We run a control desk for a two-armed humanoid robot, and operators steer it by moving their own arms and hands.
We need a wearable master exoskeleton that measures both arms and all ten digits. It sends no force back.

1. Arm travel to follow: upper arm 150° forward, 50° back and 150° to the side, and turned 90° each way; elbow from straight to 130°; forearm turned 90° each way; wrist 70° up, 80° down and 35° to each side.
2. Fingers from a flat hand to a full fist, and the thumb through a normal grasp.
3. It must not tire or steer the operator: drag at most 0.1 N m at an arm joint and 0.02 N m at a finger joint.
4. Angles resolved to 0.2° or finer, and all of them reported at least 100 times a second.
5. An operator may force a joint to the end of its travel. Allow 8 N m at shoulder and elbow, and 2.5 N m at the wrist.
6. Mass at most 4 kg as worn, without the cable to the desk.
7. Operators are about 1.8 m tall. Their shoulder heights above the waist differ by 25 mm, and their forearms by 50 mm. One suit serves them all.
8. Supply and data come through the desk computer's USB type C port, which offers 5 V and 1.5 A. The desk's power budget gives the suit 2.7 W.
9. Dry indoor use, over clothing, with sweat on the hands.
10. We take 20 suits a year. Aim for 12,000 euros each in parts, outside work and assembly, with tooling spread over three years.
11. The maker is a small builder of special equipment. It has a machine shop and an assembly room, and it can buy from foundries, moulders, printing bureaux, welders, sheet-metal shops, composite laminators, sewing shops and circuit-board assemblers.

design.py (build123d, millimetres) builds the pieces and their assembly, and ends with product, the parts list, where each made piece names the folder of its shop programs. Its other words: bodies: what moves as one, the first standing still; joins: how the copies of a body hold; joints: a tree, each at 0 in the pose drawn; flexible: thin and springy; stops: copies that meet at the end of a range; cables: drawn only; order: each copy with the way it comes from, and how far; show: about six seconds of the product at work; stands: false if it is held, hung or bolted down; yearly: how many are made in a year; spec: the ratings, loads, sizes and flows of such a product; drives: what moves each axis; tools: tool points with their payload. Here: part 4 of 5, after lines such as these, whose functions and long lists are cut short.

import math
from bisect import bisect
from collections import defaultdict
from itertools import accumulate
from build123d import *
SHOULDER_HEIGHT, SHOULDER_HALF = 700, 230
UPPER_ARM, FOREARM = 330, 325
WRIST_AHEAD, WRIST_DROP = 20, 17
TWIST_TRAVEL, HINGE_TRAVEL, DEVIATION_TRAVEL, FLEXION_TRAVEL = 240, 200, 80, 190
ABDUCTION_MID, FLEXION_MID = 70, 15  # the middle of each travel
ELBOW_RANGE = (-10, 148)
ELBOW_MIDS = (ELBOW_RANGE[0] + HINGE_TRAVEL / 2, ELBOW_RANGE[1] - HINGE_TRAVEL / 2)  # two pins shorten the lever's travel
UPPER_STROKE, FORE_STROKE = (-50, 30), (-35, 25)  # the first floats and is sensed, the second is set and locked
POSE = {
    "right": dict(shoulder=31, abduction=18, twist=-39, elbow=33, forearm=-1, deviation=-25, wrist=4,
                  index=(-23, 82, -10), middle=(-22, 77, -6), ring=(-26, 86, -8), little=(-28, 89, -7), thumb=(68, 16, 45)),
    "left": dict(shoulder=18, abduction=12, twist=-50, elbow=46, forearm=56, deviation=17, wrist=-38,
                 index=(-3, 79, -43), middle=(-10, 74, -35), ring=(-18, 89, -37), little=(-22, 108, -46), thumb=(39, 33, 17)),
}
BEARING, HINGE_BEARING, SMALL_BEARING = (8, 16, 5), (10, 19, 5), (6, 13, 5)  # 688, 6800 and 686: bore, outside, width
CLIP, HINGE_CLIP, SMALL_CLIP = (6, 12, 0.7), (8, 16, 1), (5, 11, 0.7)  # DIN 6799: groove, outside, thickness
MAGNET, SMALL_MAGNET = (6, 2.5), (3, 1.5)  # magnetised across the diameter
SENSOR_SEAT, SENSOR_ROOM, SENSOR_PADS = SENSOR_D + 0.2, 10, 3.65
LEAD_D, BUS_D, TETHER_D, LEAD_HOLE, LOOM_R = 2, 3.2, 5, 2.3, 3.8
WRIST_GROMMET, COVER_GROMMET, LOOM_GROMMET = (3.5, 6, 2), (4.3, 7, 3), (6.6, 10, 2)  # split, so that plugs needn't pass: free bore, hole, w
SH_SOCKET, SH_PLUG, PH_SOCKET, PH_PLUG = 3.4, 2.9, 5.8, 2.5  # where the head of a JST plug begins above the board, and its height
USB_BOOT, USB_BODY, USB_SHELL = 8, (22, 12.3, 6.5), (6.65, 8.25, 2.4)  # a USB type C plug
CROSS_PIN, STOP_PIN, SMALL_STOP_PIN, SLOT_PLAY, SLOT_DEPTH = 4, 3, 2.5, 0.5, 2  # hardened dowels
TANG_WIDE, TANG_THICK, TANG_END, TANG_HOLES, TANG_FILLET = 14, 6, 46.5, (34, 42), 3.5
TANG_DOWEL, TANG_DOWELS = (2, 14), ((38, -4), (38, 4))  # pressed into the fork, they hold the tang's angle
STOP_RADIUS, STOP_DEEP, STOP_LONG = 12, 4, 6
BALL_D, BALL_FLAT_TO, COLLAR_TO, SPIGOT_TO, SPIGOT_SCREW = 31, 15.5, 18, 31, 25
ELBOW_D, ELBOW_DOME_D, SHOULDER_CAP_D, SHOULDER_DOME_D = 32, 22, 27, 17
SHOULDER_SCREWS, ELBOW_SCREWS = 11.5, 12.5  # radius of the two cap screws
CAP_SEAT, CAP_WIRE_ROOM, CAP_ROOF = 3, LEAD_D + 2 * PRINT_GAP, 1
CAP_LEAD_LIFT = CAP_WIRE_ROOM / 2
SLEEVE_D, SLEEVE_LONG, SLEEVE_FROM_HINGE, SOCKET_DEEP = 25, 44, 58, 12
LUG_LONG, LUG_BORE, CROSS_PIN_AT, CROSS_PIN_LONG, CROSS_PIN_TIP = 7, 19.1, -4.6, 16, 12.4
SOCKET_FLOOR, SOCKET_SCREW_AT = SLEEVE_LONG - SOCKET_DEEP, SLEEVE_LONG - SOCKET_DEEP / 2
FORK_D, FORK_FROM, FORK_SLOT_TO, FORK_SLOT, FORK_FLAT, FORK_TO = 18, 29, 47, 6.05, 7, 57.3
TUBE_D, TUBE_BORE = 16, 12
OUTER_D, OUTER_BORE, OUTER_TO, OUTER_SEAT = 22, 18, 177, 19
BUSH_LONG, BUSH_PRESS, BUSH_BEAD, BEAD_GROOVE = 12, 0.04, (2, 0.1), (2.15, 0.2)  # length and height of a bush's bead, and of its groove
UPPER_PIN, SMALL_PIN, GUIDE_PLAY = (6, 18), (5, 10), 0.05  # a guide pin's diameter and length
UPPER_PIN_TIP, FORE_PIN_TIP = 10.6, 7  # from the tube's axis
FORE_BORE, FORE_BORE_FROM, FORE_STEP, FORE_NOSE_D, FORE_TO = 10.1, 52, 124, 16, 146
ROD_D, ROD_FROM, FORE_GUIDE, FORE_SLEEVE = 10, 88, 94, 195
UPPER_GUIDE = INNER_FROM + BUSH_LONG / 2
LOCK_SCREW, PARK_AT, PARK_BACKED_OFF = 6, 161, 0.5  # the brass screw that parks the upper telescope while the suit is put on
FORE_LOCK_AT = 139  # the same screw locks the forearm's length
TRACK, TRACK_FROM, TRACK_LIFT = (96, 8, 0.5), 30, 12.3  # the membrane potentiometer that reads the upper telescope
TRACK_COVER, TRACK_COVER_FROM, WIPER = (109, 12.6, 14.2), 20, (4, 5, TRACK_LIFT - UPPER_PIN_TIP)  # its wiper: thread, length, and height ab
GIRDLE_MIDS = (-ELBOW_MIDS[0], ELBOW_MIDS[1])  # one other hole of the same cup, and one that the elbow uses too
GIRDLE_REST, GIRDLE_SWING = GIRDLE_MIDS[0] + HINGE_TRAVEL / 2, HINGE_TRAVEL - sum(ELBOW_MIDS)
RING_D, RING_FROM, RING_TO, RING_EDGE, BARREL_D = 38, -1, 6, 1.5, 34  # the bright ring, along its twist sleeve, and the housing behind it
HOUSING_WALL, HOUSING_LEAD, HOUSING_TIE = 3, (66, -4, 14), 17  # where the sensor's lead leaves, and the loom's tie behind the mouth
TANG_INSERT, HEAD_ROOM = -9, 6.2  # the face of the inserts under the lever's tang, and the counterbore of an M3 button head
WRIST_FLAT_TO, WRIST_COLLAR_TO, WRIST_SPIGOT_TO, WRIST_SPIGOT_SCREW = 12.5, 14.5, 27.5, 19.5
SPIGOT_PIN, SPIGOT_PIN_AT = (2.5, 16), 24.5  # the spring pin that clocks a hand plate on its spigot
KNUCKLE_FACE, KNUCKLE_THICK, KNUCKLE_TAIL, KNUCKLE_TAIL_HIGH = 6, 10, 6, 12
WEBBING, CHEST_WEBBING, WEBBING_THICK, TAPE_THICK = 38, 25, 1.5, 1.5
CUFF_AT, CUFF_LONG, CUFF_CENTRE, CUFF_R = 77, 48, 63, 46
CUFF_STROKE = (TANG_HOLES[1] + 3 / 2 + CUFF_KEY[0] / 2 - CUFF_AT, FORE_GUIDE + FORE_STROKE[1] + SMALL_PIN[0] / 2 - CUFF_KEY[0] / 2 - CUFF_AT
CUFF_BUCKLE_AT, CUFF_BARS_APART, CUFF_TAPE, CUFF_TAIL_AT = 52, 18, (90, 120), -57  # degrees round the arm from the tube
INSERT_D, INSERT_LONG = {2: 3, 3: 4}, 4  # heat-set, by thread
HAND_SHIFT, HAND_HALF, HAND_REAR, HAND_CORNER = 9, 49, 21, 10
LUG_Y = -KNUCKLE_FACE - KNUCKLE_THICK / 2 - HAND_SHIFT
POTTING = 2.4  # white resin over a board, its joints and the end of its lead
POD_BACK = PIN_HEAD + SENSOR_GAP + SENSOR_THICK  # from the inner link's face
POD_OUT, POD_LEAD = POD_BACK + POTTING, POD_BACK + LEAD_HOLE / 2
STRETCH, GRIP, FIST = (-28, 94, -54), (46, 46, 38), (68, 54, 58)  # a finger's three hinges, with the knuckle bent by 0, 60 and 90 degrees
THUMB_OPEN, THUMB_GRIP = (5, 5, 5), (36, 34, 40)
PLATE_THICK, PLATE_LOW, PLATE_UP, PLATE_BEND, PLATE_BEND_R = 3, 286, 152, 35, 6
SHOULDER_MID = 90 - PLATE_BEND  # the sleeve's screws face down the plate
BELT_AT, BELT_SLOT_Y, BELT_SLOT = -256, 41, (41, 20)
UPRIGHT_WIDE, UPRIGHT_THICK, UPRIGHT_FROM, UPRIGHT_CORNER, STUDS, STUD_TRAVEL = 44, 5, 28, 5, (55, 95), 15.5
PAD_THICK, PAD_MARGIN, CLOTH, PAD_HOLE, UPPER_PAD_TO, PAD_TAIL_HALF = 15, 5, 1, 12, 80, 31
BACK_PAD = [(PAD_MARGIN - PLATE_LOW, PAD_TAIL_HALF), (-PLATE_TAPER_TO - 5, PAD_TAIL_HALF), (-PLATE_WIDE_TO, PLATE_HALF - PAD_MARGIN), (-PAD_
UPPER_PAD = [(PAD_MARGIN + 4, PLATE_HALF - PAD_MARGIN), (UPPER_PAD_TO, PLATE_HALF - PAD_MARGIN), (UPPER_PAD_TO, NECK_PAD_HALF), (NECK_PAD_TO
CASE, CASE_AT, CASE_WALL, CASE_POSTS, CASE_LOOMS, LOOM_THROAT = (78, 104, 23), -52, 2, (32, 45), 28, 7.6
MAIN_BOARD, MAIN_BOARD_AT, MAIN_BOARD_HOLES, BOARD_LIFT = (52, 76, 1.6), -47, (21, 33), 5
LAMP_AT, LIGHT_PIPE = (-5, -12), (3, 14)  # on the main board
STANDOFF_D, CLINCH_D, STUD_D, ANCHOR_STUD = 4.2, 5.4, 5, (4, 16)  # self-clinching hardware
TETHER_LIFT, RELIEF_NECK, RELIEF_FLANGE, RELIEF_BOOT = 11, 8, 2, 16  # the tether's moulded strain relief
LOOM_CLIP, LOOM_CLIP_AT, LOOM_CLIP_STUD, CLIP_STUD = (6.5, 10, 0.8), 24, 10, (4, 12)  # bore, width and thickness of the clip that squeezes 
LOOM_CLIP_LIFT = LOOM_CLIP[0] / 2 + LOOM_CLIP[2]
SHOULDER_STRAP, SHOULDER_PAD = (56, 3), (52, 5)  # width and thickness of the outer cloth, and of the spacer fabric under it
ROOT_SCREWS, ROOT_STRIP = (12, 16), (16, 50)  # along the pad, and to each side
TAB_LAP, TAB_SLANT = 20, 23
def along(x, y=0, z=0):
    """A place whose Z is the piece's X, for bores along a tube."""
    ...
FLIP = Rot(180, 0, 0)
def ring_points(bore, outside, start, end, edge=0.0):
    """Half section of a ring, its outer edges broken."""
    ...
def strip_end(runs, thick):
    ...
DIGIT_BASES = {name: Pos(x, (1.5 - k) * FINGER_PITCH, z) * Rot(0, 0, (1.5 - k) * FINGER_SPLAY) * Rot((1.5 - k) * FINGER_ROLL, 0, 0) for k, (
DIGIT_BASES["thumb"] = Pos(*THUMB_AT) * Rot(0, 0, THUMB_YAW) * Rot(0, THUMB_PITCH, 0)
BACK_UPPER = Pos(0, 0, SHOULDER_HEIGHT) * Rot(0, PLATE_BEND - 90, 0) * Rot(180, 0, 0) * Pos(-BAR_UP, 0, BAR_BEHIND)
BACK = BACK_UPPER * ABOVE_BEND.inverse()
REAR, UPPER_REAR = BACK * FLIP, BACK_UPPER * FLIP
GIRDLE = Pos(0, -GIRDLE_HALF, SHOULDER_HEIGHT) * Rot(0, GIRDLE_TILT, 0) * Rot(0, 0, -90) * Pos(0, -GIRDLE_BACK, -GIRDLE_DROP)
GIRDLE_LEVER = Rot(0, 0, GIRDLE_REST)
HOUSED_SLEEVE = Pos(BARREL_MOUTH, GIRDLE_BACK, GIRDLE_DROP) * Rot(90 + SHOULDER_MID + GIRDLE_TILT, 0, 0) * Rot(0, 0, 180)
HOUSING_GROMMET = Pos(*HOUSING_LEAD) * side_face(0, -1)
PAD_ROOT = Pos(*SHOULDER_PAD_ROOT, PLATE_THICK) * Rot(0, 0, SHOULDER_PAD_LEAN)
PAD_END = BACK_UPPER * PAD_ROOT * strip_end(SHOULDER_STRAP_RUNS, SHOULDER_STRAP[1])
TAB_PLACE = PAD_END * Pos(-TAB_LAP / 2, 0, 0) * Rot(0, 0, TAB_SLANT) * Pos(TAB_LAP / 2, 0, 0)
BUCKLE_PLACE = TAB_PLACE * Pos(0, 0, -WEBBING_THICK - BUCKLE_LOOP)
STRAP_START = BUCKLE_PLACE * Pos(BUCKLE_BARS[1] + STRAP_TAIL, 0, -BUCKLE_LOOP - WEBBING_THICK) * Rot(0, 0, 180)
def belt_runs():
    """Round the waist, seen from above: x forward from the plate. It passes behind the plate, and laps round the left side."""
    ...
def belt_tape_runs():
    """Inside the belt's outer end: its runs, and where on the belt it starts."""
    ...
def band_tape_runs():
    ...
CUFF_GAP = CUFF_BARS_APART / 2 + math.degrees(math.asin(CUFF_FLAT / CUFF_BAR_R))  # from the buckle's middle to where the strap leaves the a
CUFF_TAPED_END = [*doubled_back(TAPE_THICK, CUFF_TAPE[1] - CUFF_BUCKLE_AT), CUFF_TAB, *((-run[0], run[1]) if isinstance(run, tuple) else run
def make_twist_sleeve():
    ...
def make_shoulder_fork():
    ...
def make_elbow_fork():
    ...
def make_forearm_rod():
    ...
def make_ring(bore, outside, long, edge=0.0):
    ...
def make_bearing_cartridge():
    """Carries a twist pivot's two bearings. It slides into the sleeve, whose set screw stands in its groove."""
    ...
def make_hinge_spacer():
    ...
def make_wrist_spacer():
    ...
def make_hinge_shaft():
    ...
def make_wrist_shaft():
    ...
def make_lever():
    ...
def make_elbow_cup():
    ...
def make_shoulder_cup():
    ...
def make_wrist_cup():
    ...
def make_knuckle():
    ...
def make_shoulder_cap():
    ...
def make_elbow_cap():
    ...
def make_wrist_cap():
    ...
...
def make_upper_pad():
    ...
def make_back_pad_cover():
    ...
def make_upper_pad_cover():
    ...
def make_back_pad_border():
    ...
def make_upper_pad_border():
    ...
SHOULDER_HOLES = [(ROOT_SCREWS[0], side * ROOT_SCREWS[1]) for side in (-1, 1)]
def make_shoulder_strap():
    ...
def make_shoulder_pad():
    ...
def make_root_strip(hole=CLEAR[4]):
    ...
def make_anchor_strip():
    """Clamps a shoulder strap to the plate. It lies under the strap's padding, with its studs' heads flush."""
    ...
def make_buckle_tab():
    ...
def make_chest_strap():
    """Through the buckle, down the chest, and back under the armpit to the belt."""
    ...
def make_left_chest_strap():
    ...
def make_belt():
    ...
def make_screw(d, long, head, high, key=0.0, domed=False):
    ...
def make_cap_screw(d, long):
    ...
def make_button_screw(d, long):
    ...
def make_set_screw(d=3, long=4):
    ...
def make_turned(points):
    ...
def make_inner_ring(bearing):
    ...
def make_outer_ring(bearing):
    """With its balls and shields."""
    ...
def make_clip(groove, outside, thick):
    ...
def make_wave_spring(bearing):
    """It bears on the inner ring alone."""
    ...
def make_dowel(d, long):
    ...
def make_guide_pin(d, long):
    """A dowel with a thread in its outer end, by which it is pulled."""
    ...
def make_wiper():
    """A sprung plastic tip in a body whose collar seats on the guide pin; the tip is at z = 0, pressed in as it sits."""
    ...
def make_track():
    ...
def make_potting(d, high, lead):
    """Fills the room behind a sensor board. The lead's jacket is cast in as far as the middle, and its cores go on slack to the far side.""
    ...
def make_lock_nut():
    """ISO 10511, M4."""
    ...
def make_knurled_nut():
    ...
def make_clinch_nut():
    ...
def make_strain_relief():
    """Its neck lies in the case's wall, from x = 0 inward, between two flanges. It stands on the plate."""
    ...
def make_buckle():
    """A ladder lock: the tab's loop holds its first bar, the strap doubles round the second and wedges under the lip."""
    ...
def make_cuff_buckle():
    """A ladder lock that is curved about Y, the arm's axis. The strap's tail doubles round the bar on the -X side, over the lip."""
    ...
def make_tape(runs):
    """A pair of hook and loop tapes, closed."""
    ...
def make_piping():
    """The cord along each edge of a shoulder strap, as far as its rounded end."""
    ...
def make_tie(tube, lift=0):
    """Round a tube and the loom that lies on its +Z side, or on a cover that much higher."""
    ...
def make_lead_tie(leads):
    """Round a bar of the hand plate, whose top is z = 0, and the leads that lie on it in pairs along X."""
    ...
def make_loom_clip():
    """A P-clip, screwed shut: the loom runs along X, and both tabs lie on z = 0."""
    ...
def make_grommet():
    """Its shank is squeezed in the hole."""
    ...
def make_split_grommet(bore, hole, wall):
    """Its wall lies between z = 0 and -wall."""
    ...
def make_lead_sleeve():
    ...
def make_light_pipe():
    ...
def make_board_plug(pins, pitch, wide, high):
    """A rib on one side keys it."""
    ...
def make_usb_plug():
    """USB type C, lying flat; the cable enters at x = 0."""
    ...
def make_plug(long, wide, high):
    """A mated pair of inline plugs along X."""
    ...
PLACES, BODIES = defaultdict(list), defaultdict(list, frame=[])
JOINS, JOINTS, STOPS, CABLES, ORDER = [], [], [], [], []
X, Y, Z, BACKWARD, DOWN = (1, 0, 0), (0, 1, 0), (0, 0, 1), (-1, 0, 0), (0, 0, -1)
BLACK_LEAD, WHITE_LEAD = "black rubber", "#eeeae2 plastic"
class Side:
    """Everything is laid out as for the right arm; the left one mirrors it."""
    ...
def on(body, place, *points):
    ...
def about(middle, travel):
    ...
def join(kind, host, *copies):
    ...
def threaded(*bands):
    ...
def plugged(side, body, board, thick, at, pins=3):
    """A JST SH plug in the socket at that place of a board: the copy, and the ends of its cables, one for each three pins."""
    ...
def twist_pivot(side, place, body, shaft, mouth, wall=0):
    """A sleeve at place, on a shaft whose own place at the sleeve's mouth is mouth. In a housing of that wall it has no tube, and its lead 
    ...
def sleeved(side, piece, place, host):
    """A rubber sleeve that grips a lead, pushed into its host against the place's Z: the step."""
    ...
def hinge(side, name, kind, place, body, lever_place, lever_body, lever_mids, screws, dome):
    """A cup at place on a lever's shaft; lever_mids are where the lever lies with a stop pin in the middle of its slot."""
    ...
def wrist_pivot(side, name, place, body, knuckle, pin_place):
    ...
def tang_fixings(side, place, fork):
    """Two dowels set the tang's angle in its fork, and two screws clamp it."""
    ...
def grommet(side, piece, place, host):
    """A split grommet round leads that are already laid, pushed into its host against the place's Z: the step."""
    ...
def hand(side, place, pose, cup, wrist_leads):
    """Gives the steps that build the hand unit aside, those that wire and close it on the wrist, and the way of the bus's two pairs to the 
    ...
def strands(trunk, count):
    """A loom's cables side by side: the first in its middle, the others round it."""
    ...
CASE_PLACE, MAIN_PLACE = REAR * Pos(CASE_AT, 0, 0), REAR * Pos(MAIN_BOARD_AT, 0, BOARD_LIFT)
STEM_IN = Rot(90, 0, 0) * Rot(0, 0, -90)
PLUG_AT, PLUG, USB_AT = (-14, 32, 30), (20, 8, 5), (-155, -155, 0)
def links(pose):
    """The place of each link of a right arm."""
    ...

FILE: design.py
def arm(side):
    pose = POSE[side.name]
    root, shoulder, upper, twist, elbow, forearm, deviation, wrist = links(pose)
    mouth, reverse = Pos(SLEEVE_FROM_HINGE, 0, 0), Rot(0, 0, 180)

    # The girdle's hinge, on the upright's shelf
    fixed, swung = GIRDLE * reverse, GIRDLE * GIRDLE_LEVER
    a0 = hinge(side, "girdle", "Elbow", fixed, "frame", swung, "girdle", [GIRDLE * Rot(0, 0, mid) for mid in GIRDLE_MIDS], ELBOW_SCREWS, ELBOW_DOME_D)
    side.joint("girdle", "frame", GIRDLE, DOWN, (0, GIRDLE_SWING), 0, a0["stop"])
    dowels = side.screws("Tang dowel", [fixed * Pos(x, y, TANG_THICK / 2 - TANG_DOWEL[1]) for x, y in TANG_DOWELS], "frame", 18)
    join("press", "Upright-1", *dowels["put"])
    ORDER.extend([*side.group("girdle hinge", a0["steps"], GIRDLE, Z, 20), dowels, side.screws("Cap screw M3x12", [fixed * Pos(x, 0, TANG_THICK / 2) for x in TANG_HOLES], "frame")])

    # Shoulder housing and shoulder flexion
    sleeve_place, stem = GIRDLE * HOUSED_SLEEVE, shoulder * STEM_IN
    housing, ring = side.put(side.handed("Shoulder housing"), GIRDLE, "girdle"), side.put("Shoulder ring", sleeve_place * along(RING_FROM), "girdle")
    fork = side.put("Shoulder fork", stem, "shoulder"), "shoulder"
    a1 = twist_pivot(side, sleeve_place, "girdle", fork, stem * mouth, HOUSING_WALL)
    inserts = side.screws("Insert M3", [swung * Pos(x, 0, TANG_INSERT) * FLIP for x in TANG_HOLES], "girdle", 10)
    join("press", housing, *inserts["put"])  # knurled, and set with heat
    join("glue", housing, a0["lever"], a1["sleeve"])  # both are bedded in epoxy
    join("glue", a1["sleeve"], ring)
    side.joint("shoulder", "girdle", root, Z, about(SHOULDER_MID, TWIST_TRAVEL), pose["shoulder"], a1["stop"])
    fitted = [{"put": [housing]}, inserts, sleeved(side, "Grommet", GIRDLE * HOUSING_GROMMET, (housing, "girdle")),
              *side.group("shoulder sleeve", a1["housing"], root, Z, 42), a1["socket_screw"], side.step(ring, root, Z, 16)]
    ORDER.extend([*side.group("shoulder housing", fitted, swung, X, 22), side.screws("Button screw M3x16", [swung * Pos(x, 0, FORK_FLAT) for x in TANG_HOLES], "girdle", 34),
                  *side.group("shoulder fork", [{"put": [fork[0]]}, *a1["cartridge"]], root, Z, 34), a1["lock"]])

    # Abduction, and the upper telescope
    tube_place = upper * Rot(90, 0, 0)
    a2 = hinge(side, "shoulder", "Shoulder", tube_place, "abduction", stem, "shoulder", [tube_place * Rot(0, 0, -90 - ABDUCTION_MID)], SHOULDER_SCREWS, SHOULDER_DOME_D)
    side.joint("abduction", "shoulder", tube_place, Z, about(ABDUCTION_MID, HINGE_TRAVEL), pose["abduction"], a2["stop"], after={side.body("shoulder"): 90 - pose["shoulder"]})
    tube, bush = side.put("Upper tube", tube_place, "abduction"), side.put("Upper bush", tube_place * along(OUTER_TO - BUSH_LONG), "abduction")
    inner, slider = side.put("Inner tube", tube_place, "upper slide"), side.put("Upper slider", tube_place * Pos(UPPER_GUIDE, 0, 0), "upper slide")
    guide = side.screws("Upper guide pin", [tube_place * Pos(UPPER_GUIDE, 0, UPPER_PIN_TIP - UPPER_PIN[1])], "upper slide")
    join("glue", a2["cup"], tube)
    join("press", inner, slider, *guide["put"])
    join("press", tube, bush)
    side.joint("upper slide", "abduction", upper * Pos(OUTER_TO, 0, 0), X, UPPER_STROKE, 0, (guide["put"][0], tube), "slide")
    cover, track = side.put("Track cover", tube_place, "abduction"), side.put("Slide track", tube_place * Pos(TRACK_FROM, 0, TRACK_LIFT), "abduction")
    join("glue", cover, tube, track)
    bushed = [{"put": [inner]}, side.step(bush, upper, BACKWARD, 100), side.step(slider, upper, BACKWARD, 16)]
    telescope = [{"put": [tube]}, *side.group("inner tube", bushed, upper, X, 100), guide,
                 side.screws("Wiper", [tube_place * Pos(UPPER_GUIDE, 0, TRACK_LIFT)], "upper slide", 10),
                 side.screws("Lock screw", [tube_place * Pos(PARK_AT, 0, 0) * FLIP * Pos(0, 0, TUBE_D / 2 + PARK_BACKED_OFF + LOCK_SCREW)], "abduction", 10)]
    ORDER.extend([*side.group("shoulder hinge", a2["steps"], root, Z, 22), *tang_fixings(side, stem, fork), *side.group("upper telescope", telescope, upper, X, 18),
                  side.screws("Button screw M3x8", [tube_place * Pos(SPIGOT_SCREW, 0, OUTER_D / 2)], "abduction", 12),
                  *side.group("track", [{"put": [cover]}, side.step(track, tube_place, DOWN, 8)], tube_place, Z, 10)])

    # Upper-arm twist and elbow
    stem = twist * reverse
    fork = side.put("Elbow fork", stem, "twist"), "twist"
    a3 = twist_pivot(side, upper * Pos(UPPER_ARM, 0, 0) * reverse * mouth, "upper slide", fork, stem * mouth)
    join("glue", inner, a3["sleeve"])
    side.joint("twist", "upper slide", twist, X, about(0, TWIST_TRAVEL), pose["twist"], a3["stop"])
    a4 = hinge(side, "elbow", "Elbow", stem, "twist", elbow, "elbow", [twist * Rot(0, 0, mid) for mid in ELBOW_MIDS], ELBOW_SCREWS, ELBOW_DOME_D)
    side.joint("elbow", "twist", elbow, Z, ELBOW_RANGE, pose["elbow"], a4["stop"], after={side.body("twist"): -pose["twist"]})
    ORDER.extend([*side.group("upper sleeve", a3["housing"], upper, X, 16), a3["socket_screw"], *side.group("elbow fork", [{"put": [fork[0]]}, *a3["cartridge"]], upper, X, 34), a3["lock"],
                  *side.group("elbow hinge", a4["steps"], upper, X, 22), *tang_fixings(side, stem, fork)])

    # Forearm telescope, which is set to the wearer and locked, and forearm twist
    fore_tube, rod = side.put("Forearm tube", elbow, "elbow"), (side.put("Forearm rod", elbow, "forearm slide"), "forearm slide")
    guide = side.screws("Small guide pin", [elbow * Pos(FORE_GUIDE, 0, 0) * FLIP * Pos(0, 0, FORE_PIN_TIP - SMALL_PIN[1])], "forearm slide", 16)
    lock = side.screws("Lock screw", [elbow * Pos(FORE_LOCK_AT, 0, 0) * FLIP * Pos(0, 0, ROD_D / 2 + LOCK_SCREW)], "elbow", 10)
    join("press", rod[0], *guide["put"])
    side.joint("forearm slide", "elbow", elbow * Pos(FORE_TO, 0, 0), X, FORE_STROKE, 0, (guide["put"][0], fore_tube), "slide", holds_by=[*lock["put"], rod[0]])
    a5 = twist_pivot(side, forearm * Pos(FORE_SLEEVE, 0, 0), "forearm", rod, elbow * Pos(FORE_SLEEVE, 0, 0))
    side.joint("forearm", "forearm slide", forearm * Pos(FORE_SLEEVE, 0, 0), X, about(0, TWIST_TRAVEL), pose["forearm"], a5["stop"])
    wrist_tube = side.put("Wrist tube", forearm * Pos(FORE_SLEEVE + SOCKET_FLOOR, 0, 0), "forearm")
    join("glue", a5["sleeve"], wrist_tube)

    # Cuff
    cuff = elbow * Pos(CUFF_AT, 0, 0)
    block = side.put("Cuff block", cuff, "cuff")
    round_arm = cuff * Pos(0, 0, -CUFF_CENTRE) * Rot(0, 0, 90)
    leaves_buckle = round_arm * Rot(0, CUFF_BUCKLE_AT + CUFF_GAP, 0) * Pos(0, 0, CUFF_R + WEBBING_THICK) * FLIP
    strap = side.put("Cuff strap", leaves_buckle * strip_end(CUFF_TAPED_END, WEBBING_THICK).inverse(), "cuff")
    buckle = side.put("Cuff buckle", round_arm * Rot(0, CUFF_BUCKLE_AT, 0), "cuff")
    tape = side.put("Cuff tape", round_arm * Rot(0, CUFF_TAPE[0], 0) * Pos(0, 0, CUFF_R + WEBBING_THICK), "cuff")
    join("glue", block, strap)  # bonded to the floor of its slot, so that the block can't wander round the arm
    join("tie", buckle, strap)  # wound round a bar, and taped to itself
    join("sew", strap, tape)
    strapped = [{"put": [block]}, side.step(buckle, cuff, Y, 30), *threaded(strap, tape)]
    telescope = [{"put": [fore_tube]}, *side.group("forearm rod", [{"put": [rod[0]]}, *a5["cartridge"]], elbow, X, 62), guide, lock,
                 *side.group("strapped cuff", strapped, cuff, BACKWARD, 76)]
    dowels, screws = tang_fixings(side, elbow, (fore_tube, "elbow"))
    side.joint("cuff", "elbow", cuff, X, CUFF_STROKE, 0, (screws["put"][1], fore_tube, block), "slide")
    ORDER.extend([*side.group("forearm telescope", telescope, elbow, X, 22), dowels, screws,
                  *side.group("forearm sleeve", a5["housing"], elbow, X, 34), a5["lock"], side.step(wrist_tube, elbow, X, 16), a5["socket_screw"]])

    # Wrist and hand
    knuckle = side.put("Knuckle", deviation, "deviation"), "deviation"
    beside = Pos(0, -KNUCKLE_FACE - KNUCKLE_THICK / 2, 0) * Rot(90, 0, 0)
    tube_end = forearm * Pos(FOREARM, 0, 0)
    a6 = wrist_pivot(side, "deviation", tube_end * reverse, "forearm", knuckle, deviation)
    a7 = wrist_pivot(side, "wrist", wrist * beside, "wrist", knuckle, deviation * Pos(WRIST_AHEAD, 0, -WRIST_DROP) * Rot(0, FLEXION_MID, 0) * beside)
    join("glue", wrist_tube, a6["cup"])
    side.joint("deviation", "forearm", deviation, Z, about(0, DEVIATION_TRAVEL), pose["deviation"], a6["stop"])
    side.joint("wrist", "deviation", wrist, Y, about(FLEXION_MID, FLEXION_TRAVEL), pose["wrist"], a7["stop"])
    palm = wrist * Pos(0, HAND_SHIFT, 0)
    wrist_leads = [a7["lead"] + on("wrist", wrist, (-19, -31, 0), (-10, -39, -1), (6, -33, -2)),
                   a6["lead"] + on("forearm", tube_end, (-22, -12, 18), (-14, -32, 18)) + on("deviation", deviation, (9, -42, -1), (25, -34, -8))]
    hand_steps, closing, bus_pairs = hand(side, palm, pose, a7["cup"], wrist_leads)
    ORDER.extend([*side.group("wrist", [{"put": [knuckle[0]]}, *a6["pressed"], *a7["pressed"], *a6["steps"], *a7["steps"]], elbow, X, 14),
                  side.screws("Button screw M3x8", [tube_end * Pos(-WRIST_SPIGOT_SCREW, 0, 0) * Rot(90, 0, 0) * Pos(0, 0, TUBE_D / 2)], "forearm", 12),
                  *side.group("hand", hand_steps, wrist, X, 14), side.screws("Button screw M3x8", [palm * Pos(WRIST_SPIGOT_SCREW, LUG_Y, TUBE_D / 2)], "wrist", 14), *closing])

    # The loom: tied to the tubes, with a slack loop over every joint
    ties = [(SLEEVE_D, "forearm", forearm * Pos(FORE_SLEEVE + SLEEVE_LONG - 2, 0, 0), a5["sleeve"]), (FORE_NOSE_D, "elbow", elbow * Pos(FORE_TO - 2, 0, 0) * Rot(30, 0, 0), fore_tube),
            (SLEEVE_D, "upper slide", upper * Pos(UPPER_ARM - SLEEVE_FROM_HINGE - 4, 0, 0) * Rot(-90, 0, 0), a3["sleeve"]), (OUTER_D, "abduction", tube_place * Pos(SPIGOT_TO + 14, 0, 0), tube),
            (BARREL_D, "girdle", root * Pos(0, 0, -SLEEVE_FROM_HINGE - HOUSING_TIE) * Rot(0, 90, 0), housing)]
    tied = []
    for d, body, place, host in ties:
        tie = side.put(f"Cable tie {d}", place, body)
        join("tie", host, tie)
        ORDER.append({"put": [tie], "in_place": "tied"})
        tied.append(on(body, place, (0, 0, (TRACK_COVER[2] if host == tube else d / 2) + LOOM_R)))
    over_forearm = [*on("forearm", forearm, (221, -14, 29), (198, -31, 39)), *on("forearm slide", elbow, (175, -29, 34)), *on("elbow", elbow, (158, -13, 18))]
    over_elbow = [*on("elbow", elbow, (125, -9, 15), (CUFF_AT, -5, 16), (58, -15, 15), (45, -29, 6), (38, -23, -11), (32, 1, -19), (22, 24, -12)), *on("twist", twist, (-14, 33, 2), (-40, 25, 3))]
    over_slide = [*on("upper slide", upper, (240, 24, -6), (212, 16, -36)), *on("abduction", upper, (180, -4, -44), (150, -22, -24), (115, -27, 5), (78, -22, 13))]
    # The loop at the shoulder reaches round the ball when the arm is raised
    over_shoulder = [*on("abduction", upper, (29, -24, 2), (22, -42, -4)), *on("shoulder", shoulder, (52, -54, -12)), *on("girdle", root, (74, -18, -35), (49, -8, -50), (28, 0, -59))]
    clip_place = UPPER_REAR * Pos(LOOM_CLIP_AT, -CASE_LOOMS, 0)
    ORDER.extend([side.screws("Loom clip", [clip_place * Rot(0, 0, 180 * (side.sign < 0))], "frame", 14),
                  side.screws("Lock nut", [clip_place * Pos(0, -LOOM_CLIP_STUD, 2 * LOOM_CLIP[2])], "frame", 12)])
    to_case = [*on("girdle", UPPER_REAR, (140, -134, 11), (90, -114, 24)), *on("frame", UPPER_REAR, (70, -44, 12)), *on("frame", clip_place, *((x, 0, LOOM_CLIP_LIFT) for x in (14, 6, -6))),
               *on("frame", CASE_PLACE, *((CASE[0] / 2 + x, -CASE_LOOMS, CASE[2] / 2 + 2) for x in (8, 1, -4)))]
    trunk = [station for tie, slack in zip(tied, (over_forearm, over_elbow, over_slide, over_shoulder, to_case)) for station in tie + slack]
    bus, *leads = strands(trunk, 7)
    starts = [(a5["lead"] + on("forearm", forearm, (224, -2, 23)), over_forearm[0]), (a4["lead"] + on("twist", twist, (-22, 8, 22), (-30, 24, 18)), over_elbow[-1]),
              (a3["lead"] + on("upper slide", upper, (236, -10, 23), (228, -30, 20), (244, -24, 16), (266, -2, 19), (278, 12, 13)), tied[2][0]),
              (on("abduction", tube_place, (TRACK_FROM + 1, 0, TRACK_LIFT + TRACK[2]), (TRACK_FROM, -1, 18), (26, -5, 26)), over_shoulder[1]),
              (a2["lead"] + on("abduction", upper, (18, -22, -8)), over_shoulder[1]),
              (a1["lead"] + on("girdle", GIRDLE * HOUSING_GROMMET, (0, 0, -7), (0, 0, 0), (0, 0, 4), (-1, -14, 14)), to_case[1]),
              (a0["lead"] + on("frame", fixed, (24, 9, 13), (20, 24, -4), (12, 42, -32)), to_case[2])]

    plugs, ends = zip(*(plugged(side, "frame", MAIN_PLACE, MAIN_BOARD[2], MAIN_SOCKETS[k], 4 if k in MAIN_BUSES else 3) for k in range(len(MAIN_SOCKETS) // 2)))
    ORDER.append(side.step(list(plugs), REAR, Z, 15))
    for k, ((start, joins_at), lead) in enumerate(zip(starts, leads)):
        side.cable(LEAD_D, BLACK_LEAD, start + lead[trunk.index(joins_at):] + ends[len(leads) - 1 - k][0])
    plug_place = palm * Pos(*PLUG_AT) * Rot(0, 22, -8)
    plug = side.put("Hand plug", plug_place, "wrist")
    ORDER.append(side.step(plug, plug_place, Z, 10))
    for y, pair in zip((-2, 2), bus_pairs):
        side.cable(LEAD_D, WHITE_LEAD, on("wrist", plug_place, (PLUG[0] / 4, y, 0), (PLUG[0] / 2 + 3, 1.4 * y, 0)) + pair)
    side.cable(BUS_D, BLACK_LEAD, on("wrist", plug_place, (0, 0, 0), (-PLUG[0] / 2 - 4, 0, 0)) + on("forearm", forearm, (280, 27, 20), (255, 10, 18)) + bus + ends[MAIN_BUSES[0]][0])


def harness(side, belt):
    pad_place = BACK_UPPER * PAD_ROOT
    top = SHOULDER_STRAP[1] + PLATE_THICK
    cloth, pad = side.put("Shoulder strap", pad_place), side.put("Shoulder pad", pad_place * Pos(0, 0, top))
    strip, holes = side.put("Anchor strip", pad_place * Pos(ROOT_SCREWS[0], 0, SHOULDER_STRAP[1])), [pad_place * Pos(*hole) for hole in SHOULDER_HOLES]
    studs = [side.put("Anchor stud", hole * Pos(0, 0, top) * FLIP) for hole in holes]
    tab, buckle = side.put("Buckle tab", TAB_PLACE * Pos(-TAB_LAP, 0, -WEBBING_THICK)), side.put("Ladder lock", BUCKLE_PLACE)
    strap = side.put(side.handed("Chest strap"), STRAP_START)
    join("press", strip, *studs)
    piping = [side.step(side.put("Piping", pad_place * Pos(0, k * sum(SHOULDER_STRAP) / 2, 0)), pad_place, (0, k, 0), 12) for k in (-1, 1)]
    join("sew", cloth, pad, tab, *(step["put"][0] for step in piping))
    join("sew", buckle, tab)  # the tab is sewn into a loop round the buckle's bar
    join("sew", belt, strap)
    anchor = side.group("anchor", [{"put": [strip]}, side.step(studs, pad_place, Z, 18)], pad_place, Z, 18)
    sewn = [{"put": [buckle]}, *threaded(tab), side.step(cloth, PAD_END, Z, 12), *piping, *anchor, side.step(pad, pad_place * Rot(0, -60, 0), Z, 60)]
    ORDER.extend([*side.group("shoulder strap", sewn, pad_place, Z, 14),
                  side.screws("Lock nut", [hole * Pos(0, 0, -PLATE_THICK) * FLIP for hole in holes], "frame", 12), *threaded(strap)])


def back(side):
    plate = side.put("Back plate", BACK)
    studs = [side.put("Stud", UPPER_REAR * Pos(x, 0, -PLATE_THICK)) for x in STUDS]
    studs += [side.put("Clip stud", UPPER_REAR * Pos(LOOM_CLIP_AT, k * (CASE_LOOMS + LOOM_CLIP_STUD), -PLATE_THICK)) for k in (-1, 1)]
    short = [side.put("Board standoff", MAIN_PLACE * Pos(x, y, -BOARD_LIFT - PLATE_THICK)) for x, y in corners(*MAIN_BOARD_HOLES)]
    tall = [side.put("Case standoff", CASE_PLACE * Pos(x, y, -PLATE_THICK)) for x, y in corners(*CASE_POSTS)]
    join("press", plate, *studs, *short, *tall)
    ORDER.extend([{"put": [plate]}, side.step(studs, UPPER_REAR, DOWN, 22), side.step(short + tall, REAR, DOWN, 24),
                  side.step(side.put("Upright", UPPER_REAR * Pos(UPRIGHT_FROM, 0, 0)), UPPER_REAR, Z, 20),
                  side.screws("Washer", [UPPER_REAR * Pos(x, 0, UPRIGHT_THICK) for x in STUDS], "frame", 16),
                  side.screws("Knurled nut", [UPPER_REAR * Pos(x, 0, UPRIGHT_THICK + 1) for x in STUDS], "frame", 16),
                  side.step(side.put("Main board", MAIN_PLACE), REAR, Z, 22),
                  side.screws("Button screw M3x6", [MAIN_PLACE * Pos(x, y, MAIN_BOARD[2]) for x, y in corners(*MAIN_BOARD_HOLES)], "frame")])
    belt_place = Pos(BACK.position.X, 0, BACK.position.Z + BELT_AT) * Rot(-90, 0, 0) * belt_runs()[1]
    belt, tape = side.put("Belt", belt_place), side.put("Belt tape", belt_place * belt_tape_runs()[1])
    nuts = [side.put("Clinch nut", BACK * Pos(x, y, PLATE_THICK)) for x, y in BELT_SCREWS]
    strip = side.put("Root strip", REAR * Pos(BELT_AT, 0, WEBBING_THICK))
    join("press", plate, *nuts)
    join("sew", belt, tape)  # hook tape is sewn to one end and loop tape to the other
    ORDER.extend([side.step(nuts, BACK, Z, 8), *threaded(belt, tape), side.step(strip, REAR, Z, 10),
                  side.screws("Button screw M4x10", [REAR * Pos(x, y, WEBBING_THICK + PLATE_THICK) for x, y in BELT_SCREWS], "frame", 14)])
    for name, place, half in (("Back pad", BACK, BACK_PAD), ("Upper pad", BACK_UPPER, UPPER_PAD)):
        pad, cover = side.put(name, place * Pos(0, 0, PLATE_THICK)), side.put(f"{name} cover", place * Pos(0, 0, PLATE_THICK + PAD_THICK))
        border = side.put(f"{name} border", place * Pos(0, 0, PLATE_THICK + PAD_THICK / 2) * Rot(-90, 0, 0) * border_runs(half)[1])
        join("glue", pad, plate, cover)
        join("sew", cover, border)
        sewn = side.group(f"{name} cover", [{"put": [cover]}, side.step(border, place, DOWN, 20)], place, Z, 20)
        ORDER.extend(side.group(name, [{"put": [pad]}, *sewn], place, Z, 8))
    return belt


def close_case(side):
    """The tether is plugged in, and the case goes on last."""
    relief_place, usb_place = CASE_PLACE * Pos(-CASE[0] / 2, 0, 0), Pos(*USB_AT) * Rot(0, 0, 100)
    plug_place = MAIN_PLACE * Pos(*TETHER_SOCKET, MAIN_BOARD[2] + PH_SOCKET)
    case, pipe = side.put("Case", CASE_PLACE), side.put("Light pipe", MAIN_PLACE * Pos(*LAMP_AT, CASE[2] - BOARD_LIFT))
    join("glue", case, pipe)
    fitted = [{"put": [case]}, side.step(pipe, REAR, Z, 16), side.step(side.put("Strain relief", relief_place), REAR, DOWN, 20)]
    looms = [grommet(side, "Loom grommet", CASE_PLACE * along(CASE[0] / 2, y, CASE[2] / 2 + 2), (case, "frame")) for y in (-CASE_LOOMS, CASE_LOOMS)]
    ORDER.extend([side.step(side.put("Plug PH 5", plug_place), REAR, Z, 15), *side.group("case", fitted + looms, REAR, Z, 24),
                  side.screws("Button screw M3x8", [CASE_PLACE * Pos(x, y, CASE[2]) for x, y in corners(*CASE_POSTS)], "frame", 12),
                  side.step(side.put("Tether plug", usb_place), usb_place, Z, 10)])
    held = on("frame", relief_place, *((x, 0, TETHER_LIFT) for x in (6, 3, -RELIEF_BOOT - 2, -RELIEF_BOOT - 12)))
    hanging = on("frame", Pos(0, 0, SHOULDER_HEIGHT), (-102, -40, -298), (-122, -108, -316), (-130, -155, -368), (-130, -120, -468), (-130, -168, -570), (-134, -212, -632), (-140, -222, -676))
    side.cable(TETHER_D, "#c9c7c4 plastic", on("frame", plug_place, (0, 0, PH_PLUG / 2), (-4, 0, PH_PLUG + 1)) + held + hanging + on("frame", usb_place, (-34, 0, 5), *((x, 0, USB_BODY[2] / 2) for x in (-16, 0))))


RIGHT, LEFT = Side("right"), Side("left")
BELT = back(RIGHT)
for each in (RIGHT, LEFT):
    harness(each, BELT)
for each in (RIGHT, LEFT):
    arm(each)
close_case(RIGHT)


def copies(piece, shape):
    return [place * shape for place in PLACES[piece]]


if __name__ == "__main__":
    assembly = Compound(children=[
        *copies("Back plate", make_back_plate()),  # Back plate
        *copies("Upright", make_upright()),  # Upright
        *copies("Root strip", make_root_strip()),  # Root strip
        *copies("Anchor strip", make_anchor_strip()),  # Anchor strip
        *copies("Case", make_case()),  # Case
        *copies("Main board", make_main_board()),  # Main board
        *copies("Back pad", make_back_pad()),  # Back pad
        *copies("Upper pad", make_upper_pad()),  # Upper pad
        *copies("Back pad cover", make_back_pad_cover()),  # Back pad cover
        *copies("Upper pad cover", make_upper_pad_cover()),  # Upper pad cover
        *copies("Back pad border", make_back_pad_border()),  # Back pad border
        *copies("Upper pad border", make_upper_pad_border()),  # Upper pad border
        *copies("Shoulder strap", make_shoulder_strap()),  # Shoulder strap
        *copies("Shoulder pad", make_shoulder_pad()),  # Shoulder pad
        *copies("Buckle tab", make_buckle_tab()),  # Buckle tab
        *copies("Chest strap", make_chest_strap()),  # Chest strap
        *copies("Left chest strap", make_left_chest_strap()),  # Left chest strap
        *copies("Belt", make_belt()),  # Belt
        *copies("Shoulder housing", make_shoulder_housing()),  # Shoulder housing
        *copies("Left shoulder housing", make_left_shoulder_housing()),  # Left shoulder housing
        *copies("Shoulder ring", make_shoulder_ring()),  # Shoulder ring
        *copies("Twist sleeve", make_twist_sleeve()),  # Twist sleeve
        *copies("Shoulder fork", make_shoulder_fork()),  # Shoulder fork
        *copies("Elbow fork", make_elbow_fork()),  # Elbow fork
        *copies("Bearing cartridge", make_bearing_cartridge()),  # Bearing cartridge
        *copies("Lever", make_lever()),  # Lever
        *copies("Hinge shaft", make_hinge_shaft()),  # Hinge shaft
        *copies("Hinge spacer", make_hinge_spacer()),  # Hinge spacer
        *copies("Shoulder cup", make_shoulder_cup()),  # Shoulder cup
        *copies("Shoulder cap", make_shoulder_cap()),  # Shoulder cap
        *copies("Upper tube", make_upper_tube()),  # Upper tube
        *copies("Upper bush", make_upper_bush()),  # Upper bush
        *copies("Upper slider", make_upper_slider()),  # Upper slider
        *copies("Track cover", make_track_cover()),  # Track cover
        *copies("Inner tube", make_inner_tube()),  # Inner tube
        *copies("Elbow cup", make_elbow_cup()),  # Elbow cup
        *copies("Elbow cap", make_elbow_cap()),  # Elbow cap
        *copies("Forearm tube", make_forearm_tube()),  # Forearm tube
        *copies("Forearm rod", make_forearm_rod()),  # Forearm rod
        *copies("Wrist tube", make_wrist_tube()),  # Wrist tube
        *copies("Cuff block", make_cuff_block()),  # Cuff block
        *copies("Cuff strap", make_cuff_strap()),  # Cuff strap
        *copies("Wrist cup", make_wrist_cup()),  # Wrist cup
        *copies("Wrist shaft", make_wrist_shaft()),  # Wrist shaft
        *copies("Wrist spacer", make_wrist_spacer()),  # Wrist spacer
        *copies("Wrist cap", make_wrist_cap()),  # Wrist cap
        *copies("Knuckle", make_knuckle()),  # Knuckle
        *copies("Sensor board", make_sensor_board()),  # Sensor board
        *copies("Hand plate", make_hand_plate()),  # Hand plate
        *copies("Left hand plate", make_left_hand_plate()),  # Left hand plate
        *copies("Hand cover", make_hand_cover()),  # Hand cover
        *copies("Left hand cover", make_left_hand_cover()),  # Left hand cover
        *copies("Hand board", make_hand_board()),  # Hand board
        *copies("Hand liner", make_hand_liner()),  # Hand liner
        *copies("Palm band", make_palm_band()),  # Palm band
        *copies("Digit bracket", make_digit_bracket()),  # Digit bracket
        *copies("Finger link", make_finger_link()),  # Finger link
        *copies("Finger yoke", make_finger_yoke()),  # Finger yoke
        *copies("Finger thimble", make_thimble()),  # Finger thimble
        *copies("Small thimble", make_small_thimble()),  # Small thimble
        *copies("Thumb bar", make_thumb_bar()),  # Thumb bar
        *copies("Thumb link", make_thumb_link()),  # Thumb link
        *copies("Left thumb link", make_left_thumb_link()),  # Left thumb link
        *copies("Thumb thimble", make_thumb_thimble()),  # Thumb thimble
        *copies("Thimble pad", make_thimble_pad()),  # Thimble pad
        *copies("Pivot pin", make_pivot_pin()),  # Pivot pin
        *copies("Base pin", make_base_pin()),  # Base pin
        *copies("Bearing 688 inner ring", make_inner_ring(BEARING)),  # Bearing 688 inner ring
        *copies("Bearing 688 outer ring", make_outer_ring(BEARING)),  # Bearing 688 outer ring
        *copies("Bearing 6800 inner ring", make_inner_ring(HINGE_BEARING)),  # Bearing 6800 inner ring
        *copies("Bearing 6800 outer ring", make_outer_ring(HINGE_BEARING)),  # Bearing 6800 outer ring
        *copies("Bearing 686 inner ring", make_inner_ring(SMALL_BEARING)),  # Bearing 686 inner ring
        *copies("Bearing 686 outer ring", make_outer_ring(SMALL_BEARING)),  # Bearing 686 outer ring
        *copies("E-clip", make_clip(*CLIP)),  # E-clip
        *copies("Small E-clip", make_clip(*SMALL_CLIP)),  # Small E-clip
        *copies("Hinge E-clip", make_clip(*HINGE_CLIP)),  # Hinge E-clip
        *copies("Wave washer", make_wave_spring(HINGE_BEARING)),  # Wave washer
        *copies("Small wave washer", make_wave_spring(SMALL_BEARING)),  # Small wave washer
        *copies("Magnet", make_dowel(*MAGNET)),  # Magnet
        *copies("Small magnet", make_dowel(*SMALL_MAGNET)),  # Small magnet
        *copies("Cross pin", make_dowel(CROSS_PIN, CROSS_PIN_LONG)),  # Cross pin
        *copies("Stop pin", make_dowel(STOP_PIN, STOP_LONG)),  # Stop pin
        *copies("Small stop pin", make_dowel(SMALL_STOP_PIN, STOP_LONG)),  # Small stop pin
        *copies("Upper guide pin", make_guide_pin(*UPPER_PIN)),  # Upper guide pin
        *copies("Small guide pin", make_guide_pin(*SMALL_PIN)),  # Small guide pin
        *copies("Tang dowel", make_dowel(*TANG_DOWEL)),  # Tang dowel
        *copies("Slide track", make_track()),  # Slide track
        *copies("Wiper", make_wiper()),  # Wiper

        *copies("Potting", make_potting(SENSOR_SEAT, POTTING, POD_LEAD - POD_BACK)),  # Potting
        *copies("Cap potting", make_potting(SENSOR_ROOM, CAP_WIRE_ROOM, CAP_LEAD_LIFT)),  # Cap potting
        *copies("Spring pin", make_ring(SPIGOT_PIN[0] - 1, *SPIGOT_PIN, 0.2)),  # Spring pin
        *copies("Set screw", make_set_screw()),  # Set screw
        *copies("Cap screw M2x6", make_cap_screw(2, 6)),  # Cap screw M2x6
        *copies("Cap screw M2x8", make_cap_screw(2, 8)),  # Cap screw M2x8
        *copies("Cap screw M3x12", make_cap_screw(3, 12)),  # Cap screw M3x12
        *copies("Button screw M3x6", make_button_screw(3, 6)),  # Button screw M3x6
        *copies("Button screw M3x8", make_button_screw(3, 8)),  # Button screw M3x8
        *copies("Button screw M3x10", make_button_screw(3, 10)),  # Button screw M3x10
        *copies("Button screw M3x16", make_button_screw(3, 16)),  # Button screw M3x16
        *copies("Lock screw", make_cap_screw(3, LOCK_SCREW)),  # Lock screw
        *copies("Button screw M4x10", make_button_screw(4, 10)),  # Button screw M4x10
        *copies("Tapping screw", make_screw(2.2, 6.5, 4.2, 1.8, domed=True)),  # Tapping screw
        *copies("Insert M2", make_turned(ring_points(2, INSERT_D[2], -INSERT_LONG, 0))),  # Insert M2
        *copies("Insert M3", make_turned(ring_points(3, INSERT_D[3], -INSERT_LONG, 0))),  # Insert M3
        *copies("Lock nut", make_lock_nut()),  # Lock nut
        *copies("Anchor stud", make_ring(0, *ANCHOR_STUD)),  # Anchor stud
        *copies("Clip stud", make_ring(0, *CLIP_STUD)),  # Clip stud
        *copies("Stud", make_ring(0, STUD_D, 18)),  # Stud
        *copies("Board standoff", make_ring(3, STANDOFF_D, BOARD_LIFT + PLATE_THICK)),  # Board standoff
        *copies("Case standoff", make_ring(3, STANDOFF_D, CASE[2] - CASE_WALL - 2 + PLATE_THICK)),  # Case standoff
        *copies("Clinch nut", make_clinch_nut()),  # Clinch nut
        *copies("Washer", make_ring(5.3, 10, 1)),  # Washer
        *copies("Knurled nut", make_knurled_nut()),  # Knurled nut
        *copies("Strain relief", make_strain_relief()),  # Strain relief
        *copies("Ladder lock", make_buckle()),  # Ladder lock
        *copies("Piping", make_piping()),  # Piping
        *copies("Belt tape", make_tape(belt_tape_runs()[0])),  # Belt tape
        *copies("Palm band tape", make_tape(band_tape_runs()[0])),  # Palm band tape
        *copies("Cuff tape", make_tape([(CUFF_TAPE[0] - CUFF_TAPE[1], CUFF_R + WEBBING_THICK)])),  # Cuff tape
        *copies("Cuff buckle", make_cuff_buckle()),  # Cuff buckle
        *copies("Cable tie 16", make_tie(FORE_NOSE_D)),  # Cable tie 16
        *copies("Cable tie 22", make_tie(OUTER_D, TRACK_COVER[2] - OUTER_D / 2)),  # Cable tie 22
        *copies("Cable tie 25", make_tie(SLEEVE_D)),  # Cable tie 25
        *copies("Cable tie 34", make_tie(BARREL_D)),  # Cable tie 34
        *copies("Lead tie 2", make_lead_tie(2)),  # Lead tie 2
        *copies("Lead tie 4", make_lead_tie(4)),  # Lead tie 4
        *copies("Loom clip", make_loom_clip()),  # Loom clip
        *copies("Grommet", make_grommet()),  # Grommet
        *copies("Wrist grommet", make_split_grommet(*WRIST_GROMMET)),  # Wrist grommet
        *copies("Cover grommet", make_split_grommet(*COVER_GROMMET)),  # Cover grommet
        *copies("Loom grommet", make_split_grommet(*LOOM_GROMMET)),  # Loom grommet
        *copies("Lead sleeve", make_lead_sleeve()),  # Lead sleeve
        *copies("White lead sleeve", make_lead_sleeve()),  # White lead sleeve
        *copies("Light pipe", make_light_pipe()),  # Light pipe
        *copies("Plug SH 3", make_board_plug(3, 1, 2.8, SH_PLUG)),  # Plug SH 3
        *copies("Plug SH 4", make_board_plug(4, 1, 2.8, SH_PLUG)),  # Plug SH 4
        *copies("Plug SH 9", make_board_plug(9, 1, 2.8, SH_PLUG)),  # Plug SH 9
        *copies("Plug PH 5", make_board_plug(5, 2, 4.5, PH_PLUG)),  # Plug PH 5
        *copies("Tether plug", make_usb_plug()),  # Tether plug
        *copies("Hand plug", make_plug(*PLUG)),  # Hand plug
    ])

BLACK_METAL, BRIGHT, STEEL = "#232326 anodised aluminium", "aluminium", "stainless steel"
BLACK_PLASTIC, WHITE, GREEN, FOAM = "#1f1f22 plastic", "#f1eee6 plastic", "#3c6b2a plastic", "#2a2a2c foam"
BLACK_CLOTH, DARK_CLOTH, BAND_CLOTH = "#1b1b1d fabric", "#2b2d35 fabric", "#2e3442 fabric"


def both(**moves):
    return {f"{side} {joint.replace('_', ' ')}": value for side in POSE for joint, value in moves.items()}


def hands(finger, thumb):
    """Moves that bring every finger, and each thumb, to those three angles."""
    return {f"{side} {name} {part}": to - now for side, pose in POSE.items() for name in DIGIT_BASES
            for part, to, now in zip(("base", "middle", "tip"), thumb if name == "thumb" else finger, pose[name])}


OPEN, GRASP = hands(STRETCH, THUMB_OPEN), hands(GRIP, THUMB_GRIP)

product = {
    "name": "Two-arm master exoskeleton with finger linkages",
    "yearly": 20,
    "pieces": {
        "Back plate": {"folder": "back_plate", "material": "aluminium 5052-H32", "finish": BLACK_METAL},
        "Upright": {"folder": "upright", "material": "aluminium 5052-H32", "finish": BLACK_METAL},
        "Root strip": {"folder": "root_strip", "material": "aluminium 5052-H32", "finish": BLACK_METAL},
        "Anchor strip": {"folder": "anchor_strip", "material": "aluminium 5052-H32", "finish": BLACK_METAL},
        "Case": {"folder": "case", "material": "PA12", "finish": BLACK_PLASTIC},
        "Main board": {"folder": "main_board", "material": "FR4", "finish": GREEN},
        "Back pad": {"folder": "back_pad", "material": "foam", "finish": FOAM},
        "Upper pad": {"folder": "upper_pad", "material": "foam", "finish": FOAM},
        "Back pad cover": {"folder": "back_pad_cover", "material": "fabric", "finish": BLACK_CLOTH},
        "Upper pad cover": {"folder": "upper_pad_cover", "material": "fabric", "finish": BLACK_CLOTH},
        "Back pad border": {"folder": "back_pad_border", "material": "fabric", "finish": BLACK_CLOTH},
        "Upper pad border": {"folder": "upper_pad_border", "material": "fabric", "finish": BLACK_CLOTH},
        "Shoulder strap": {"folder": "shoulder_strap", "material": "fabric", "finish": BLACK_CLOTH},
        "Shoulder pad": {"folder": "shoulder_pad", "material": "fabric", "finish": BLACK_CLOTH},
        "Buckle tab": {"folder": "buckle_tab", "material": "fabric", "finish": DARK_CLOTH},
        "Chest strap": {"folder": "chest_strap", "material": "fabric", "finish": DARK_CLOTH},
        "Left chest strap": {"folder": "left_chest_strap", "material": "fabric", "finish": DARK_CLOTH},
        "Belt": {"folder": "belt", "material": "fabric", "finish": DARK_CLOTH},
        "Shoulder housing": {"folder": "shoulder_housing", "material": "PA12", "finish": BLACK_PLASTIC},
        "Left shoulder housing": {"folder": "left_shoulder_housing", "material": "PA12", "finish": BLACK_PLASTIC},
        "Shoulder ring": {"folder": "shoulder_ring", "material": "aluminium 6061-T6", "finish": BRIGHT},
        "Twist sleeve": {"folder": "twist_sleeve", "material": "aluminium 6061-T6", "finish": BLACK_METAL},
        "Shoulder fork": {"folder": "shoulder_fork", "material": "stainless steel 303", "finish": "blackened steel"},
        "Elbow fork": {"folder": "elbow_fork", "material": "stainless steel 303", "finish": STEEL},
        "Bearing cartridge": {"folder": "bearing_cartridge", "material": "aluminium 6061-T6", "finish": BRIGHT},
        "Lever": {"folder": "lever", "material": "aluminium 7075-T6", "finish": BLACK_METAL},
        "Hinge shaft": {"folder": "hinge_shaft", "material": "stainless steel 303", "finish": STEEL},
        "Hinge spacer": {"folder": "hinge_spacer", "material": "aluminium 6061-T6", "finish": BRIGHT},
        "Shoulder cup": {"folder": "shoulder_cup", "material": "aluminium 7075-T6", "finish": BLACK_METAL},
        "Shoulder cap": {"folder": "shoulder_cap", "material": "PA12", "finish": BLACK_PLASTIC},
        "Upper tube": {"folder": "upper_tube", "material": "aluminium 7075-T6", "finish": BLACK_METAL},
        "Upper bush": {"folder": "upper_bush", "material": "acetal (POM)", "finish": BLACK_PLASTIC},
        "Upper slider": {"folder": "upper_slider", "material": "acetal (POM)", "finish": BLACK_PLASTIC},
        "Track cover": {"folder": "track_cover", "material": "PA12", "finish": BLACK_PLASTIC},
        "Inner tube": {"folder": "inner_tube", "material": "aluminium 6061-T6", "finish": BRIGHT},
        "Elbow cup": {"folder": "elbow_cup", "material": "aluminium 7075-T6", "finish": BLACK_METAL},
        "Elbow cap": {"folder": "elbow_cap", "material": "PA12", "finish": BLACK_PLASTIC},
        "Forearm tube": {"folder": "forearm_tube", "material": "aluminium 6061-T6", "finish": BLACK_METAL},
        "Forearm rod": {"folder": "forearm_rod", "material": "stainless steel 303", "finish": STEEL},
        "Wrist tube": {"folder": "wrist_tube", "material": "aluminium 6061-T6", "finish": BLACK_METAL},
        "Cuff block": {"folder": "cuff_block", "material": "PA12", "finish": BLACK_PLASTIC},
        "Cuff strap": {"folder": "cuff_strap", "material": "fabric", "finish": DARK_CLOTH},
        "Wrist cup": {"folder": "wrist_cup", "material": "aluminium 6061-T6", "finish": BLACK_METAL},
        "Wrist shaft": {"folder": "wrist_shaft", "material": "stainless steel 303", "finish": STEEL},
        "Wrist spacer": {"folder": "wrist_spacer", "material": "aluminium 6061-T6", "finish": BRIGHT},
        "Wrist cap": {"folder": "wrist_cap", "material": "PA12", "finish": BLACK_PLASTIC},
        "Knuckle": {"folder": "knuckle", "material": "aluminium 7075-T6", "finish": BRIGHT},
        "Sensor board": {"folder": "sensor_board", "material": "FR4", "finish": GREEN},
        "Hand plate": {"folder": "hand_plate", "material": "PA12", "finish": WHITE},
        "Left hand plate": {"folder": "left_hand_plate", "material": "PA12", "finish": WHITE},
        "Hand cover": {"folder": "hand_cover", "material": "PA12", "finish": WHITE},
        "Left hand cover": {"folder": "left_hand_cover", "material": "PA12", "finish": WHITE},
        "Hand board": {"folder": "hand_board", "material": "FR4", "finish": GREEN},
        "Hand liner": {"folder": "hand_liner", "material": "foam", "finish": FOAM},
        "Palm band": {"folder": "palm_band", "material": "fabric", "finish": BAND_CLOTH},
        "Digit bracket": {"folder": "digit_bracket", "material": "PA12", "finish": WHITE},
        "Finger link": {"folder": "finger_link", "material": "PA12", "finish": WHITE},
        "Finger yoke": {"folder": "finger_yoke", "material": "PA12", "finish": WHITE},
        "Finger thimble": {"folder": "thimble", "material": "PA12", "finish": WHITE},
        "Small thimble": {"folder": "small_thimble", "material": "PA12", "finish": WHITE},
        "Thumb bar": {"folder": "thumb_bar", "material": "PA12", "finish": WHITE},
        "Thumb link": {"folder": "thumb_link", "material": "PA12", "finish": WHITE},
        "Left thumb link": {"folder": "left_thumb_link", "material": "PA12", "finish": WHITE},
        "Thumb thimble": {"folder": "thumb_thimble", "material": "PA12", "finish": WHITE},
        "Thimble pad": {"folder": "thimble_pad", "material": "foam", "finish": "#e4e0d6 foam"},
        "Pivot pin": {"folder": "pivot_pin", "material": "stainless steel 303", "finish": STEEL},
        "Base pin": {"folder": "base_pin", "material": "stainless steel 303", "finish": STEEL},
        "Bearing 688 inner ring": {"bought": "BEARING 688"},
        "Bearing 688 outer ring": {"bought": "BEARING 688"},
        "Bearing 6800 inner ring": {"bought": "BEARING 6800"},
        "Bearing 6800 outer ring": {"bought": "BEARING 6800"},
        "Bearing 686 inner ring": {"bought": "BEARING 686"},
        "Bearing 686 outer ring": {"bought": "BEARING 686"},
        "E-clip": {"bought": "DIN6799 6", "flexible": True},
        "Small E-clip": {"bought": "DIN6799 5", "flexible": True},
        "Hinge E-clip": {"bought": "DIN6799 8", "flexible": True},
        "Wave washer": {"bought": "bearing preload wave washer 10.1 x 12.9 x 0.2, 0.85 free, 17 N at 0.5", "material": "stainless spring steel 301", "finish": STEEL, "grams": 0.08},
        "Small wave washer": {"bought": "bearing preload wave washer 6.1 x 8.2 x 0.1, 0.8 free, 6 N at 0.5", "material": "stainless spring steel 301", "finish": STEEL, "grams": 0.02},
        "Magnet": {"bought": "MAGNET 6x2.5"},
        "Small magnet": {"bought": "MAGNET 3x1.5"},
        "Cross pin": {"bought": "hardened dowel pin ISO 8734, 4 m6 x 16", "material": "bearing steel 100Cr6", "finish": "steel", "grams": 1.6},
        "Stop pin": {"bought": "hardened dowel pin ISO 8734, 3 m6 x 6", "material": "bearing steel 100Cr6", "finish": "steel", "grams": 0.3},
        "Small stop pin": {"bought": "hardened dowel pin ISO 8734, 2.5 m6 x 6", "material": "bearing steel 100Cr6", "finish": "steel", "grams": 0.2},
        "Upper guide pin": {"bought": "hardened pull dowel DIN 7979, 6 m6 x 18", "material": "bearing steel 100Cr6", "finish": "steel", "grams": 3.4,
                            "threads": [{"male": False, "d": WIPER[0], "pitch": 0.7, "from": [0, 0, UPPER_PIN[1]], "to": [0, 0, UPPER_PIN[1] - 1.5 * WIPER[0]]}]},
        "Small guide pin": {"bought": "hardened pull dowel DIN 7979, 5 m6 x 10", "material": "bearing steel 100Cr6", "finish": "steel", "grams": 1.3},
        "Tang dowel": {"bought": "hardened dowel pin ISO 8734, 2 m6 x 14", "material": "bearing steel 100Cr6", "finish": "steel", "grams": 0.35},
        "Slide track": {"bought": "membrane potentiometer 10k, 85 mm travel, self-adhesive", "material": "PET", "finish": BLACK_PLASTIC, "grams": 0.5},
        "Wiper": {"bought": "sprung wiper for a membrane track, M4 x 5, 1.5 N", "material": "stainless steel 303", "finish": STEEL, "grams": 0.5,
                  "threads": [{"male": True, "d": WIPER[0], "pitch": 0.7, "from": [0, 0, -WIPER[2]], "to": [0, 0, -WIPER[2] - WIPER[1]]}]},
        "Potting": {"bought": "white two-part polyurethane potting resin, 0.25 ml", "material": "resin", "finish": WHITE, "grams": 0.25},
        "Cap potting": {"bought": "clear two-part polyurethane potting resin, 0.2 ml", "material": "resin", "finish": "clear", "grams": 0.2},
        "Spring pin": {"bought": "slotted spring pin ISO 8752, 2.5 x 16", "material": "stainless spring steel 301", "finish": STEEL, "grams": 0.4},
        "Set screw": {"bought": "ISO4026 M3x4"},
        "Cap screw M2x6": {"bought": "ISO4762 M2x6", "finish": "blackened steel"},
        "Cap screw M2x8": {"bought": "ISO4762 M2x8", "finish": "blackened steel"},
        "Cap screw M3x12": {"bought": "ISO4762 M3x12", "finish": "blackened steel"},
        "Button screw M3x6": {"bought": "ISO7380 M3x6"},
        "Button screw M3x8": {"bought": "ISO7380 M3x8", "finish": "blackened steel"},
        "Button screw M3x10": {"bought": "ISO7380 M3x10"},
        "Button screw M3x16": {"bought": "ISO7380 M3x16"},
        "Lock screw": {"bought": "ISO4762 M3x6", "finish": "brass"},
        "Button screw M4x10": {"bought": "ISO7380 M4x10", "finish": "blackened steel"},
        "Tapping screw": {"bought": "TAPPING 2.2x6.5"},
        "Insert M2": {"bought": "INSERT M2x4"},
        "Insert M3": {"bought": "INSERT M3x4"},
        "Lock nut": {"bought": "ISO10511 M4"},
        "Anchor stud": {"bought": "STUD M4x16"},
        "Clip stud": {"bought": "STUD M4x12"},
        "Stud": {"bought": "STUD M5x18"},
        "Board standoff": {"bought": "STANDOFF M3x8"},
        "Case standoff": {"bought": "STANDOFF M3x22"},
        "Clinch nut": {"bought": "CLINCH M4"},
        "Washer": {"bought": "ISO7089 M5"},
        "Knurled nut": {"bought": "DIN466 M5", "finish": "blackened steel"},
        "Strain relief": {"bought": "grooved strain relief, moulded on the tether cable", "material": "PVC", "finish": "#c9c7c4 plastic", "grams": 2},
        "Ladder lock": {"bought": "ladder lock buckle for 25 mm webbing", "material": "acetal (POM)", "finish": BLACK_PLASTIC, "grams": 3},
        "Piping": {"bought": "fabric piping cord 3 x 220", "material": "fabric", "finish": BLACK_CLOTH, "grams": 1},
        "Belt tape": {"bought": "hook and loop tape 36 x 370", "material": "fabric", "finish": BLACK_CLOTH, "grams": 9},
        "Palm band tape": {"bought": "hook and loop tape 36 x 90", "material": "fabric", "finish": BAND_CLOTH, "grams": 2},
        "Cuff tape": {"bought": "hook and loop tape 36 x 25", "material": "fabric", "finish": BLACK_CLOTH, "grams": 0.6},
        "Cuff buckle": {"bought": "heavy curved ladder lock buckle for 38 mm webbing", "material": "acetal (POM)", "finish": BLACK_PLASTIC, "grams": 10},
        "Cable tie 16": {"bought": "cable tie 2.5 x 80", "material": "PA6", "finish": BLACK_PLASTIC, "flexible": True, "grams": 0.3},
        "Cable tie 22": {"bought": "cable tie 2.5 x 100", "material": "PA6", "finish": BLACK_PLASTIC, "flexible": True, "grams": 0.3},
        "Cable tie 25": {"bought": "cable tie 2.5 x 120", "material": "PA6", "finish": BLACK_PLASTIC, "flexible": True, "grams": 0.3},
        "Cable tie 34": {"bought": "cable tie 2.5 x 160", "material": "PA6", "finish": BLACK_PLASTIC, "flexible": True, "grams": 0.4},
        "Lead tie 2": {"bought": "cable tie 1.8 x 71", "material": "PA6", "finish": WHITE, "flexible": True, "grams": 0.1},
        "Lead tie 4": {"bought": "cable tie 1.8 x 100", "material": "PA6", "finish": WHITE, "flexible": True, "grams": 0.1},
        "Loom clip": {"bought": "nylon P-clip cable clamp, 6.5 bore, 10 wide, for M4", "material": "PA6", "finish": BLACK_PLASTIC, "grams": 0.4},
        "Grommet": {"bought": "split push-in grommet for 2 mm cable", "material": "rubber", "finish": BLACK_LEAD, "grams": 0.1},
        "Wrist grommet": {"bought": "split rubber grommet 3.5 x 6 x 2", "material": "rubber", "finish": WHITE_LEAD, "grams": 0.1},
        "Cover grommet": {"bought": "split rubber grommet 4.3 x 7 x 3", "material": "rubber", "finish": WHITE_LEAD, "grams": 0.1},
        "Loom grommet": {"bought": "split rubber grommet 6.6 x 10 x 2", "material": "rubber", "finish": BLACK_LEAD, "grams": 0.2},
        "Lead sleeve": {"bought": "split rubber cable sleeve 1.8 x 3.3 x 5, black", "material": "rubber", "finish": BLACK_LEAD, "grams": 0.02},
        "White lead sleeve": {"bought": "split rubber cable sleeve 1.8 x 3.3 x 5, white", "material": "rubber", "finish": WHITE_LEAD, "grams": 0.02},
        "Light pipe": {"bought": "panel light pipe 3 x 14", "material": "PC", "finish": "clear", "grams": 0.1},
        "Plug SH 3": {"bought": "JST SHR-03V-S plug, 3 pins, crimped on its cable", "material": "PA6", "finish": WHITE, "grams": 0.1},
        "Plug SH 4": {"bought": "JST SHR-04V-S plug, 4 pins, crimped on its cable", "material": "PA6", "finish": WHITE, "grams": 0.1},
